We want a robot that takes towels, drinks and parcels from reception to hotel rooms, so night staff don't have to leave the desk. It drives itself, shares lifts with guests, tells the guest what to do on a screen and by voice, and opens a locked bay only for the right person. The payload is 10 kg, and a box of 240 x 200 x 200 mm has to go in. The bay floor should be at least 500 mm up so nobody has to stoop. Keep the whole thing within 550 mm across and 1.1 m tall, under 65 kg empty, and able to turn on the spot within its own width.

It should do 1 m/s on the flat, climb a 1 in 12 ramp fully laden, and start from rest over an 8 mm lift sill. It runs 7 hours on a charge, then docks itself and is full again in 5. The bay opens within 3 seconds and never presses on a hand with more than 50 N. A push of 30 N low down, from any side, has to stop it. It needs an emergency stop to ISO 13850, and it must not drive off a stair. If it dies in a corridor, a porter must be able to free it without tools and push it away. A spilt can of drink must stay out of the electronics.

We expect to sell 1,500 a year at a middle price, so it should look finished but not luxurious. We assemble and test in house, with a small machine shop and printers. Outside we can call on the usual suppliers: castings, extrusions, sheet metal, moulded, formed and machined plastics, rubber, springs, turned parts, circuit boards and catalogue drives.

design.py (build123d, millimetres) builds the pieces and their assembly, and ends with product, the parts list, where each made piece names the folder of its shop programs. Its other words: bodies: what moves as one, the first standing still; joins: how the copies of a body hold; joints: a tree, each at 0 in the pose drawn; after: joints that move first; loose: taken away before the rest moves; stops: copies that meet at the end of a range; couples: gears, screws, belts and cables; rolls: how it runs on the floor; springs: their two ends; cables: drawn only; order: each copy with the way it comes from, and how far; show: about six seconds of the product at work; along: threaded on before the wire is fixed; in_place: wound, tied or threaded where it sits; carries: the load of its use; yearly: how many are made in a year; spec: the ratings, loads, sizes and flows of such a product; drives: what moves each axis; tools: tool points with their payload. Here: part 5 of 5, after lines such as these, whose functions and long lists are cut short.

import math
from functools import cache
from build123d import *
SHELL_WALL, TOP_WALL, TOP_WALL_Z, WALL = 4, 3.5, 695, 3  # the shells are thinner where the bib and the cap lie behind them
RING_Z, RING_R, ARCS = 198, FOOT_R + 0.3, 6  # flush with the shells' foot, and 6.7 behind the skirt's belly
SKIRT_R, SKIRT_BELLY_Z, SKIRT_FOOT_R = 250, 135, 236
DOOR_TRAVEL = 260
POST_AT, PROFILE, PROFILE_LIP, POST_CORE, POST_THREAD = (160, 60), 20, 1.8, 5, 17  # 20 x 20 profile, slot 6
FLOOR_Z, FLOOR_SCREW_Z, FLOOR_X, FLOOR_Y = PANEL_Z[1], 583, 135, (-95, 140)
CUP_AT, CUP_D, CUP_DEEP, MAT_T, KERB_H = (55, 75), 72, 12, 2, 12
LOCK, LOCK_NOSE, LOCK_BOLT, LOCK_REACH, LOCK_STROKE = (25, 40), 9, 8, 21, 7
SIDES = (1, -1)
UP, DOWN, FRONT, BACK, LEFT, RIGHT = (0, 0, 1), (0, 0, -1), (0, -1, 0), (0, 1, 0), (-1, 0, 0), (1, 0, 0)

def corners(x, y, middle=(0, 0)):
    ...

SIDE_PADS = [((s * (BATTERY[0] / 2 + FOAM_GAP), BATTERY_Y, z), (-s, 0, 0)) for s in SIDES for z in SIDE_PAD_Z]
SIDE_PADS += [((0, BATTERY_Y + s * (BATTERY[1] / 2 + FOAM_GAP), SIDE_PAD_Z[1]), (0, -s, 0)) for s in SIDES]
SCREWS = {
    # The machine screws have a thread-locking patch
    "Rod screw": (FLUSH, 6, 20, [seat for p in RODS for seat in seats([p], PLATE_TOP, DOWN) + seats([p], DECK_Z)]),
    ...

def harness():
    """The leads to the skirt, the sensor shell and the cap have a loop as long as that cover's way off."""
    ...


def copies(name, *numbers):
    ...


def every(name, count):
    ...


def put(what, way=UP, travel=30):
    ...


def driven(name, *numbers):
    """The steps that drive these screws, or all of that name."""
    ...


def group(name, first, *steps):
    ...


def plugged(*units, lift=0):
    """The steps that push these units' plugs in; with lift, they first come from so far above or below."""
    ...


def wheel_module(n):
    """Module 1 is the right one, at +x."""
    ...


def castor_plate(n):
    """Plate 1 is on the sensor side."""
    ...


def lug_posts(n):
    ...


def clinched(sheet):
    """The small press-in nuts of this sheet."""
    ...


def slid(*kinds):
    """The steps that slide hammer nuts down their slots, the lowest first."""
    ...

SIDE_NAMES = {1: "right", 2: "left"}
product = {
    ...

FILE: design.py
    "drives": [
        *[{"joint": f"{side} wheel", "by": [f"Hub motor stator-{n}", f"Hub motor rotor-{n}"], "rated": 6.5, "peak": 13, "speed": 833} for n, side in SIDE_NAMES.items()],
        {"joint": "door", "by": ["Gearmotor-1", "Gearmotor shaft-1"], "rated": 50, "peak": 50, "speed": 125, "brake": True},
        {"joint": "door lock", "by": ["Door lock-1", "Lock bolt-1"], "rated": 5, "peak": 5, "speed": 100},
    ],
    "rolls": {"along": [*BACK], "wheels": [*[[f"{side} wheel", f"Tyre-{n}"] for n, side in SIDE_NAMES.items()], *[[f"castor wheel {n}", f"Castor wheel-{n}"] for n in range(1, 5)]]},
    "tools": [{"on": "Mat-1", "at": [0, 0, FLOOR_Z + WALL + MAT_T], "payload_kg": 10}],
    "carries": [{"on": ["Mat-1"], "newtons": 100}],
    # Rails:
    #   25.6 V: battery, fuse block; by 30 A through the contactor to the servo driver (6 mm2), and by 10 A to the power board
    #   29.2 V, 6 A in: charge contacts, through the power board's blocking diodes, so the battery never feeds the contacts; the dock is sensed ahead of them
    #   12 V, 4 A: power board; to the computer, the router, the fan, and up the trunk to the screen computer
    #   25.6 V, 1 A: power board; to the door board, for its converter, the end switches and the door's bolt
    #   25.6 V, 1.1 A: power board; through its relay to the door board's bridge
    #   5 V, 3 A: door board; to its controller, the door motor's encoder, the safety edge and the LED strips
    #   5 V USB: from the computer to the lidar, the camera and the skirt's sensors; from the screen computer to the screen, the microphones and the sonars
    # Drivers and inputs:
    #   hub motors, their Hall sensors and encoders: servo driver, one lead through each axle; CAN from the computer
    #     It starts and brakes at 1.5 m/s2 at most, on a halt too, so that all castors stay down; on a ramp and when backing, speed and braking are halved. Only the emergency stop latches a halt
    #   brake relay: its contacts short both motors' phases, so a stopped robot only creeps on a ramp. Its coil hangs on the driver's brake output alone, which is on only while
    #     the bridges run: a trip, a lost CAN heartbeat, a blown fuse or an open contactor drops it, and it never closes on a running bridge
    #   release switch: four poles in series with the brake relay's contacts, so it frees the wheels of a dead robot; its fifth opens the stop circuit
    #   bumper switches: normally closed, each on its own input of the power board and on to the computer, which so knows the side. The sensor side's pair opens the driver's
    #     forward limit input, the door side's its reverse one. Neither latches: the robot backs off by itself, and at the dock it only stops backing
    #     After a push from behind the computer stops forward travel too, except at the dock. A new push from ahead while the robot backs makes it stop backing
    #   drop sensor: computer; when the robot backs, its lowest row of zones watches the floor beyond the stopping distance, and the other rows watch for obstacles
    #     No return counts as an edge. Where the camera sees no floor beyond the stopping distance, the computer keeps the robot to 0.3 m/s
    #   door motor and its encoder: the door board's bridge, limited to 1.1 A, and to 0.4 N m as the door sinks; end switches, safety edge, bolt and LED strips: door board; serial link to the computer
    #     The safety edge, a stall or the emergency stop makes a rising door sink 50 mm. The bolt is drawn while the door runs, and the shut door is set down on it
    #   emergency stops, first contacts in series: the driver's halt input, with no capacitor on the line, and the door board; while one is latched the ring flashes red and the screen shows where to free it
    #   emergency stops, second contacts: in series with each other and with the coils of the contactor and the door's relay, which a capacitor holds for 0.9 s or more while the drives brake for 0.8 s
    #     The driver reports its supply by CAN, so a contactor that sticks is noticed. The computer's watchdog contact drops the contactor too
    #   power button: both stop circuits, through the release switch, and the enable inputs of both boards' converters
    #   battery's gauge and thermistor: RS-485 to the computer; speakers: the screen computer's amplifier; aerial: router
    # A lead to a board, a switch or a small unit ends on its socket or tag, and the wires of one plug are drawn as one cable
    "cables": harness(),
    "order": [
        *wheel_module(1), *wheel_module(2), castor_plate(1), castor_plate(2),
        group("axle", "@wheel module 1", put("Anti-roll bar-1", LEFT), put("@wheel module 2", LEFT)),
        *[group(f"bumper switch {n}", f"Switch plate-{n}", put(f"Bumper switch-{n}"), *driven("Bumper screw", k, k + 4)) for n, k in enumerate((1, 3, 2, 4), 1)],
        group("cover", "Battery cover-1", put(clinched("Battery cover-1") + every("Foam pad", 2), DOWN, 130), *[put(f"Side pad-{k}", way) for k, (_, way) in enumerate(SIDE_PADS, 1)]),
        group("power shelf", "Shelf-1", put(every("Standoff", 4), DOWN), put("Power board-1", UP, 70), *driven("Board screw", 1, 2, 3, 4)),
        group("computer shelf", "Shelf-2", put("Computer-1", UP, 70), *driven("Computer screw")),
        *[group(f"post {n}", f"Upper post-{n}", put(f"Floor pin-{n}", (-math.copysign(1, x), 0, 0)), *([*slid("holder"), put(every("Cable holder", 2), BACK), *driven("Holder screw")] if n == 2 else []))
          for n, (x, _) in enumerate(corners(*POST_AT), 1)],
        group("deck", "Deck-1", put(copies("Base grommet", *range(2, 8)) + every("Post pin", 4)), *[put(f"@post {n}") for n in range(1, 5)], *driven("Post foot screw")),
        group("lidar", "Lidar-1", put("Lidar bracket-1", FRONT), *driven("Lidar screw"), *plugged("Lidar")),
        group("door skirt", "Door skirt-1", put(every("Charge contact", 2), BACK, 260), *driven("Contact screw"), put(every("Ring terminal", 2), BACK), *driven("Terminal screw"),
              put(["Docking sensor-1", "Drop sensor-1"], BACK, 260), put("Rim-2", DOWN),
              put(copies("Rubber mount", 2, 4), DOWN, 40), *driven("Mount top screw", 2, 4), put(every("Skirt strap", 2), BACK), *driven("Strap screw", 2, 4)),
        group("sensor skirt", "Sensor skirt-1", put(["Range sensor-1", "Floor sensor-1"], FRONT, 260), put("Rim-1", DOWN),
              put(copies("Rubber mount", 1, 3), DOWN, 40), *driven("Mount top screw", 1, 3)),
        group("floor", "Floor plate-1", put(clinched("Floor plate-1") + every("Stop pad", 2), DOWN)),
        group("service panel", "Service plate-1", put(["Push switch-1", "Push button-1"], LEFT, 40),
              put("Panel nut-2", RIGHT, 40), put(["Release switch-1", "Release knob-1"], RIGHT), *driven("Release screw"), *plugged("Release switch")),
        group("idler", "Idler-1", *[put([f"Bearing outer ring-{n}", f"Bearing inner ring-{n}"], BACK) for n in (2, 1)]),
        group("carrier", "Door carrier-1", put(every("Clinch nut", 4), BACK, 110)),
        group("door drive", "Drive plate-1", put(copies("Standoff", 5, 6, 7, 8), FRONT), put(every("Door rail", 2), FRONT), *driven("Track screw"), put(every("Carriage", 2), UP, 60),
              put(every("End switch", 2) + every("Buffer", 2), FRONT), *driven("End stop screw"),
              put(["Gearmotor-1", "Gearmotor shaft-1"], BACK), *driven("Gearbox screw"), *plugged("Gearmotor"), put("Pulley-1", FRONT), *driven("Set screw"),
              put("Idler spacer-1", FRONT), put("@idler", FRONT), *driven("Idler screw"), put("Idler washer-1", BACK), put("Idler nut-1", BACK),
              {"put": ["Belt-1"], "in_place": "wound"},  # it is slipped over the flanges, and the idler is then drawn down its slot
              put(["Door lock-1", "Lock bolt-1"], BACK), put("Panel nut-4", FRONT),
              put("@carrier", FRONT), *driven("Carriage screw"), put("Belt pad-1", DOWN, 60),
              {"put": ["Belt jaw-1"], "path": [[-10, 0, 0], [0, -30, 0], [0, 0, -60]]}, {"put": every("Clamp screw", 2), "path": [[-18, 0, 0], [0, 0, -60]]},
              put("Door board-1", BACK), *driven("Board screw", 5, 6, 7, 8)),
        group("camera", "Depth camera-1", put("Camera bracket-1", SCREWS["Camera screw"][3][0][1]), *driven("Camera screw"), *plugged("Depth camera")),
        group("head", "Head plate-1", put(["Bay LED strip-1", "Safety edge-1"], DOWN), put(every("Catch pin", 2), DOWN), put("Grommet-1"), put(["Screen computer-1", "Aerial-1", *every("Speaker", 2)]), put("@camera"),
              *driven("Head unit screw"), *plugged("Screen computer"), put(every("Short cap post", 2) + every("Long cap post", 2)), *driven("Cap post screw")),
        group("bib", "Bib-1", put(every("Ultrasonic sensor", 2), FRONT, 120), *driven("Sonar screw"), *plugged("Ultrasonic sensor")),
        group("sensor shell", "Sensor shell-1", put(every("Tape pad", 6), FRONT, 220), put("@bib", FRONT, 220)),
        group("screen", "Screen-1", put("Screen bracket-1", DOWN), *driven("Screen screw"), put("Screen gasket-1"), *plugged("Screen")),
        group("cap", "Cap-1", put(every("Speaker mesh", 2), DOWN, 150), put("@screen", DOWN, 180), *driven("Screen bracket screw"),
              put("Microphone array-1", DOWN, 130), *driven("Microphone screw"), *plugged("Microphone array")),
        group("door", "Door-1", put("Door inner wall-1", BACK, 110), *driven("Inner wall screw")),
        group("lower panel", "Lower panel-1", put("Brush strip-1")),
        *[group(f"side rail {n}", f"Side rail-{n}", put(clinched(f"Side rail-{n}"), (-s, 0, 0), 50), put(lug_posts(n), (s, 0, 0))) for n, s in zip((1, 2), SIDES)],
        group("service rail", "@side rail 2", put(copies("Standoff", *range(9, 15)), LEFT), put("@service panel", RIGHT, 60), *driven("Service screw"),
              put("Stop bezel-1", LEFT), put(["Emergency stop-1", "Emergency stop head-1"], LEFT, 45), put("Panel nut-1", RIGHT, 40)),
        group("stop rail", "@side rail 1", put("Stop bezel-2", RIGHT), put(["Emergency stop-2", "Emergency stop head-2"], RIGHT, 45), put("Panel nut-3", LEFT, 40)),
        *[group(f"side strip {n}", f"Side strip-{n}", put(copies("Magnet", 2 * n - 1, 2 * n), (-s, 0, 0))) for n, s in zip((1, 2), SIDES)],
        {"put": ["Bottom plate-1"]},
        put("@cover"), *driven("Cover screw"), put("@axle", UP, 170), *driven("Block screw"), put(every("Bar fork", 2), FRONT), *driven("Fork screw"),
        put(every("Spacer", 6), UP, 170), put("@castor plate 1", UP, 200), put("@castor plate 2", UP, 200), put(every("Base post", 6), UP, 130), *driven("Base post screw"),
        put("Base grommet-1", UP, 130), put("Router-1", UP, 50), *driven("Router screw"), put(every("Shelf leg", 8), UP, 130),
        put(["Servo driver-1", "Brake relay-1", "Contactor-1"], UP, 130), *driven("Unit screw", *range(1, 9)),
        *[put(f"@bumper switch {n}", UP, 130) for n in range(1, 5)], put(every("Switch plate washer", 8), UP, 130), *driven("Switch plate screw"),
        *plugged("Servo driver", "Brake relay", "Contactor", lift=120), put("@power shelf", UP, 90), put("@computer shelf", UP, 90), *driven("Shelf screw"),
        put("@door skirt", FRONT, 300), put("@sensor skirt", BACK, 300), put(every("Mount washer", 4), DOWN), *driven("Mount foot screw"), *driven("Strap screw", 1, 3),
        # The base lies open from above: the bumper switches are set, and every lead is plugged into the power board, the computer and the router.
        # Those that go up are fed through the deck's grommets as it comes down.
        *plugged("Computer", "Router", lift=80),
        put("@deck", UP, 80), *driven("Deck screw"), put(["Fan frame-1", "Fan rotor-1"]), *driven("Fan screw"),
        put("Fuse block-1"), *driven("Unit screw", 9, 10), *plugged("Fuse block", lift=30),
        put(every("Light arc", ARCS)), *driven("Arc screw"), put(every("Ring LED strip", 2)), put("@lidar"), *driven("Lidar foot screw"),
        put("Shoulder-1", UP, 680), *driven("Shoulder screw"),
        *slid("floor", "drive", "panel", "rail"), put("@floor", UP, 300), *driven("Floor screw"),
        {"put": ["@door drive"], "path": [[0, -62, 0], [0, 0, 40], [0, -160, 0]]}, *driven("Drive screw"), put("Liner-1", UP, 280), *driven("Liner screw"), put("Mat-1", UP, 270),
        put("@door", FRONT, 160), *driven("Door screw"), put("@head"), *driven("Head screw"), put("@stop rail", RIGHT, 90), put("@service rail", LEFT, 110), *driven("Side rail screw"),
        put("@lower panel", FRONT, 190), *driven("Panel screw"),
        put("@cap", UP, 140), *driven("Cap screw"), put("Door shell-1", FRONT, 260), put("@sensor shell", BACK, 260), *driven("Shell screw"),
        put("@side strip 1", RIGHT, 60), put("@side strip 2", LEFT, 60),
        put("Battery-1", DOWN, 140), *plugged("Battery", lift=-50), put("Battery hatch-1", DOWN), *driven("Hatch screw"),
    ],
    "show": [
        {"light": True, "seconds": 0.3},
        {"move": {"roll": 500}, "seconds": 1.5},
        {"move": {"door lock": LOCK_STROKE}, "seconds": 0.2},
        {"move": {"door": DOOR_TRAVEL}, "seconds": 2.1},
        {"move": {"door": 0}, "seconds": 2.1},
        {"move": {"door lock": 0}, "seconds": 0.2},
        {"move": {"roll": 1000}, "seconds": 1.5},
    ],
    "spec": {"grams": 55000, "size": [2 * SKIRT_R, 2 * SKIRT_R, 954], "volts": 25.6, "watts": 65, "run_hours": 7},
}
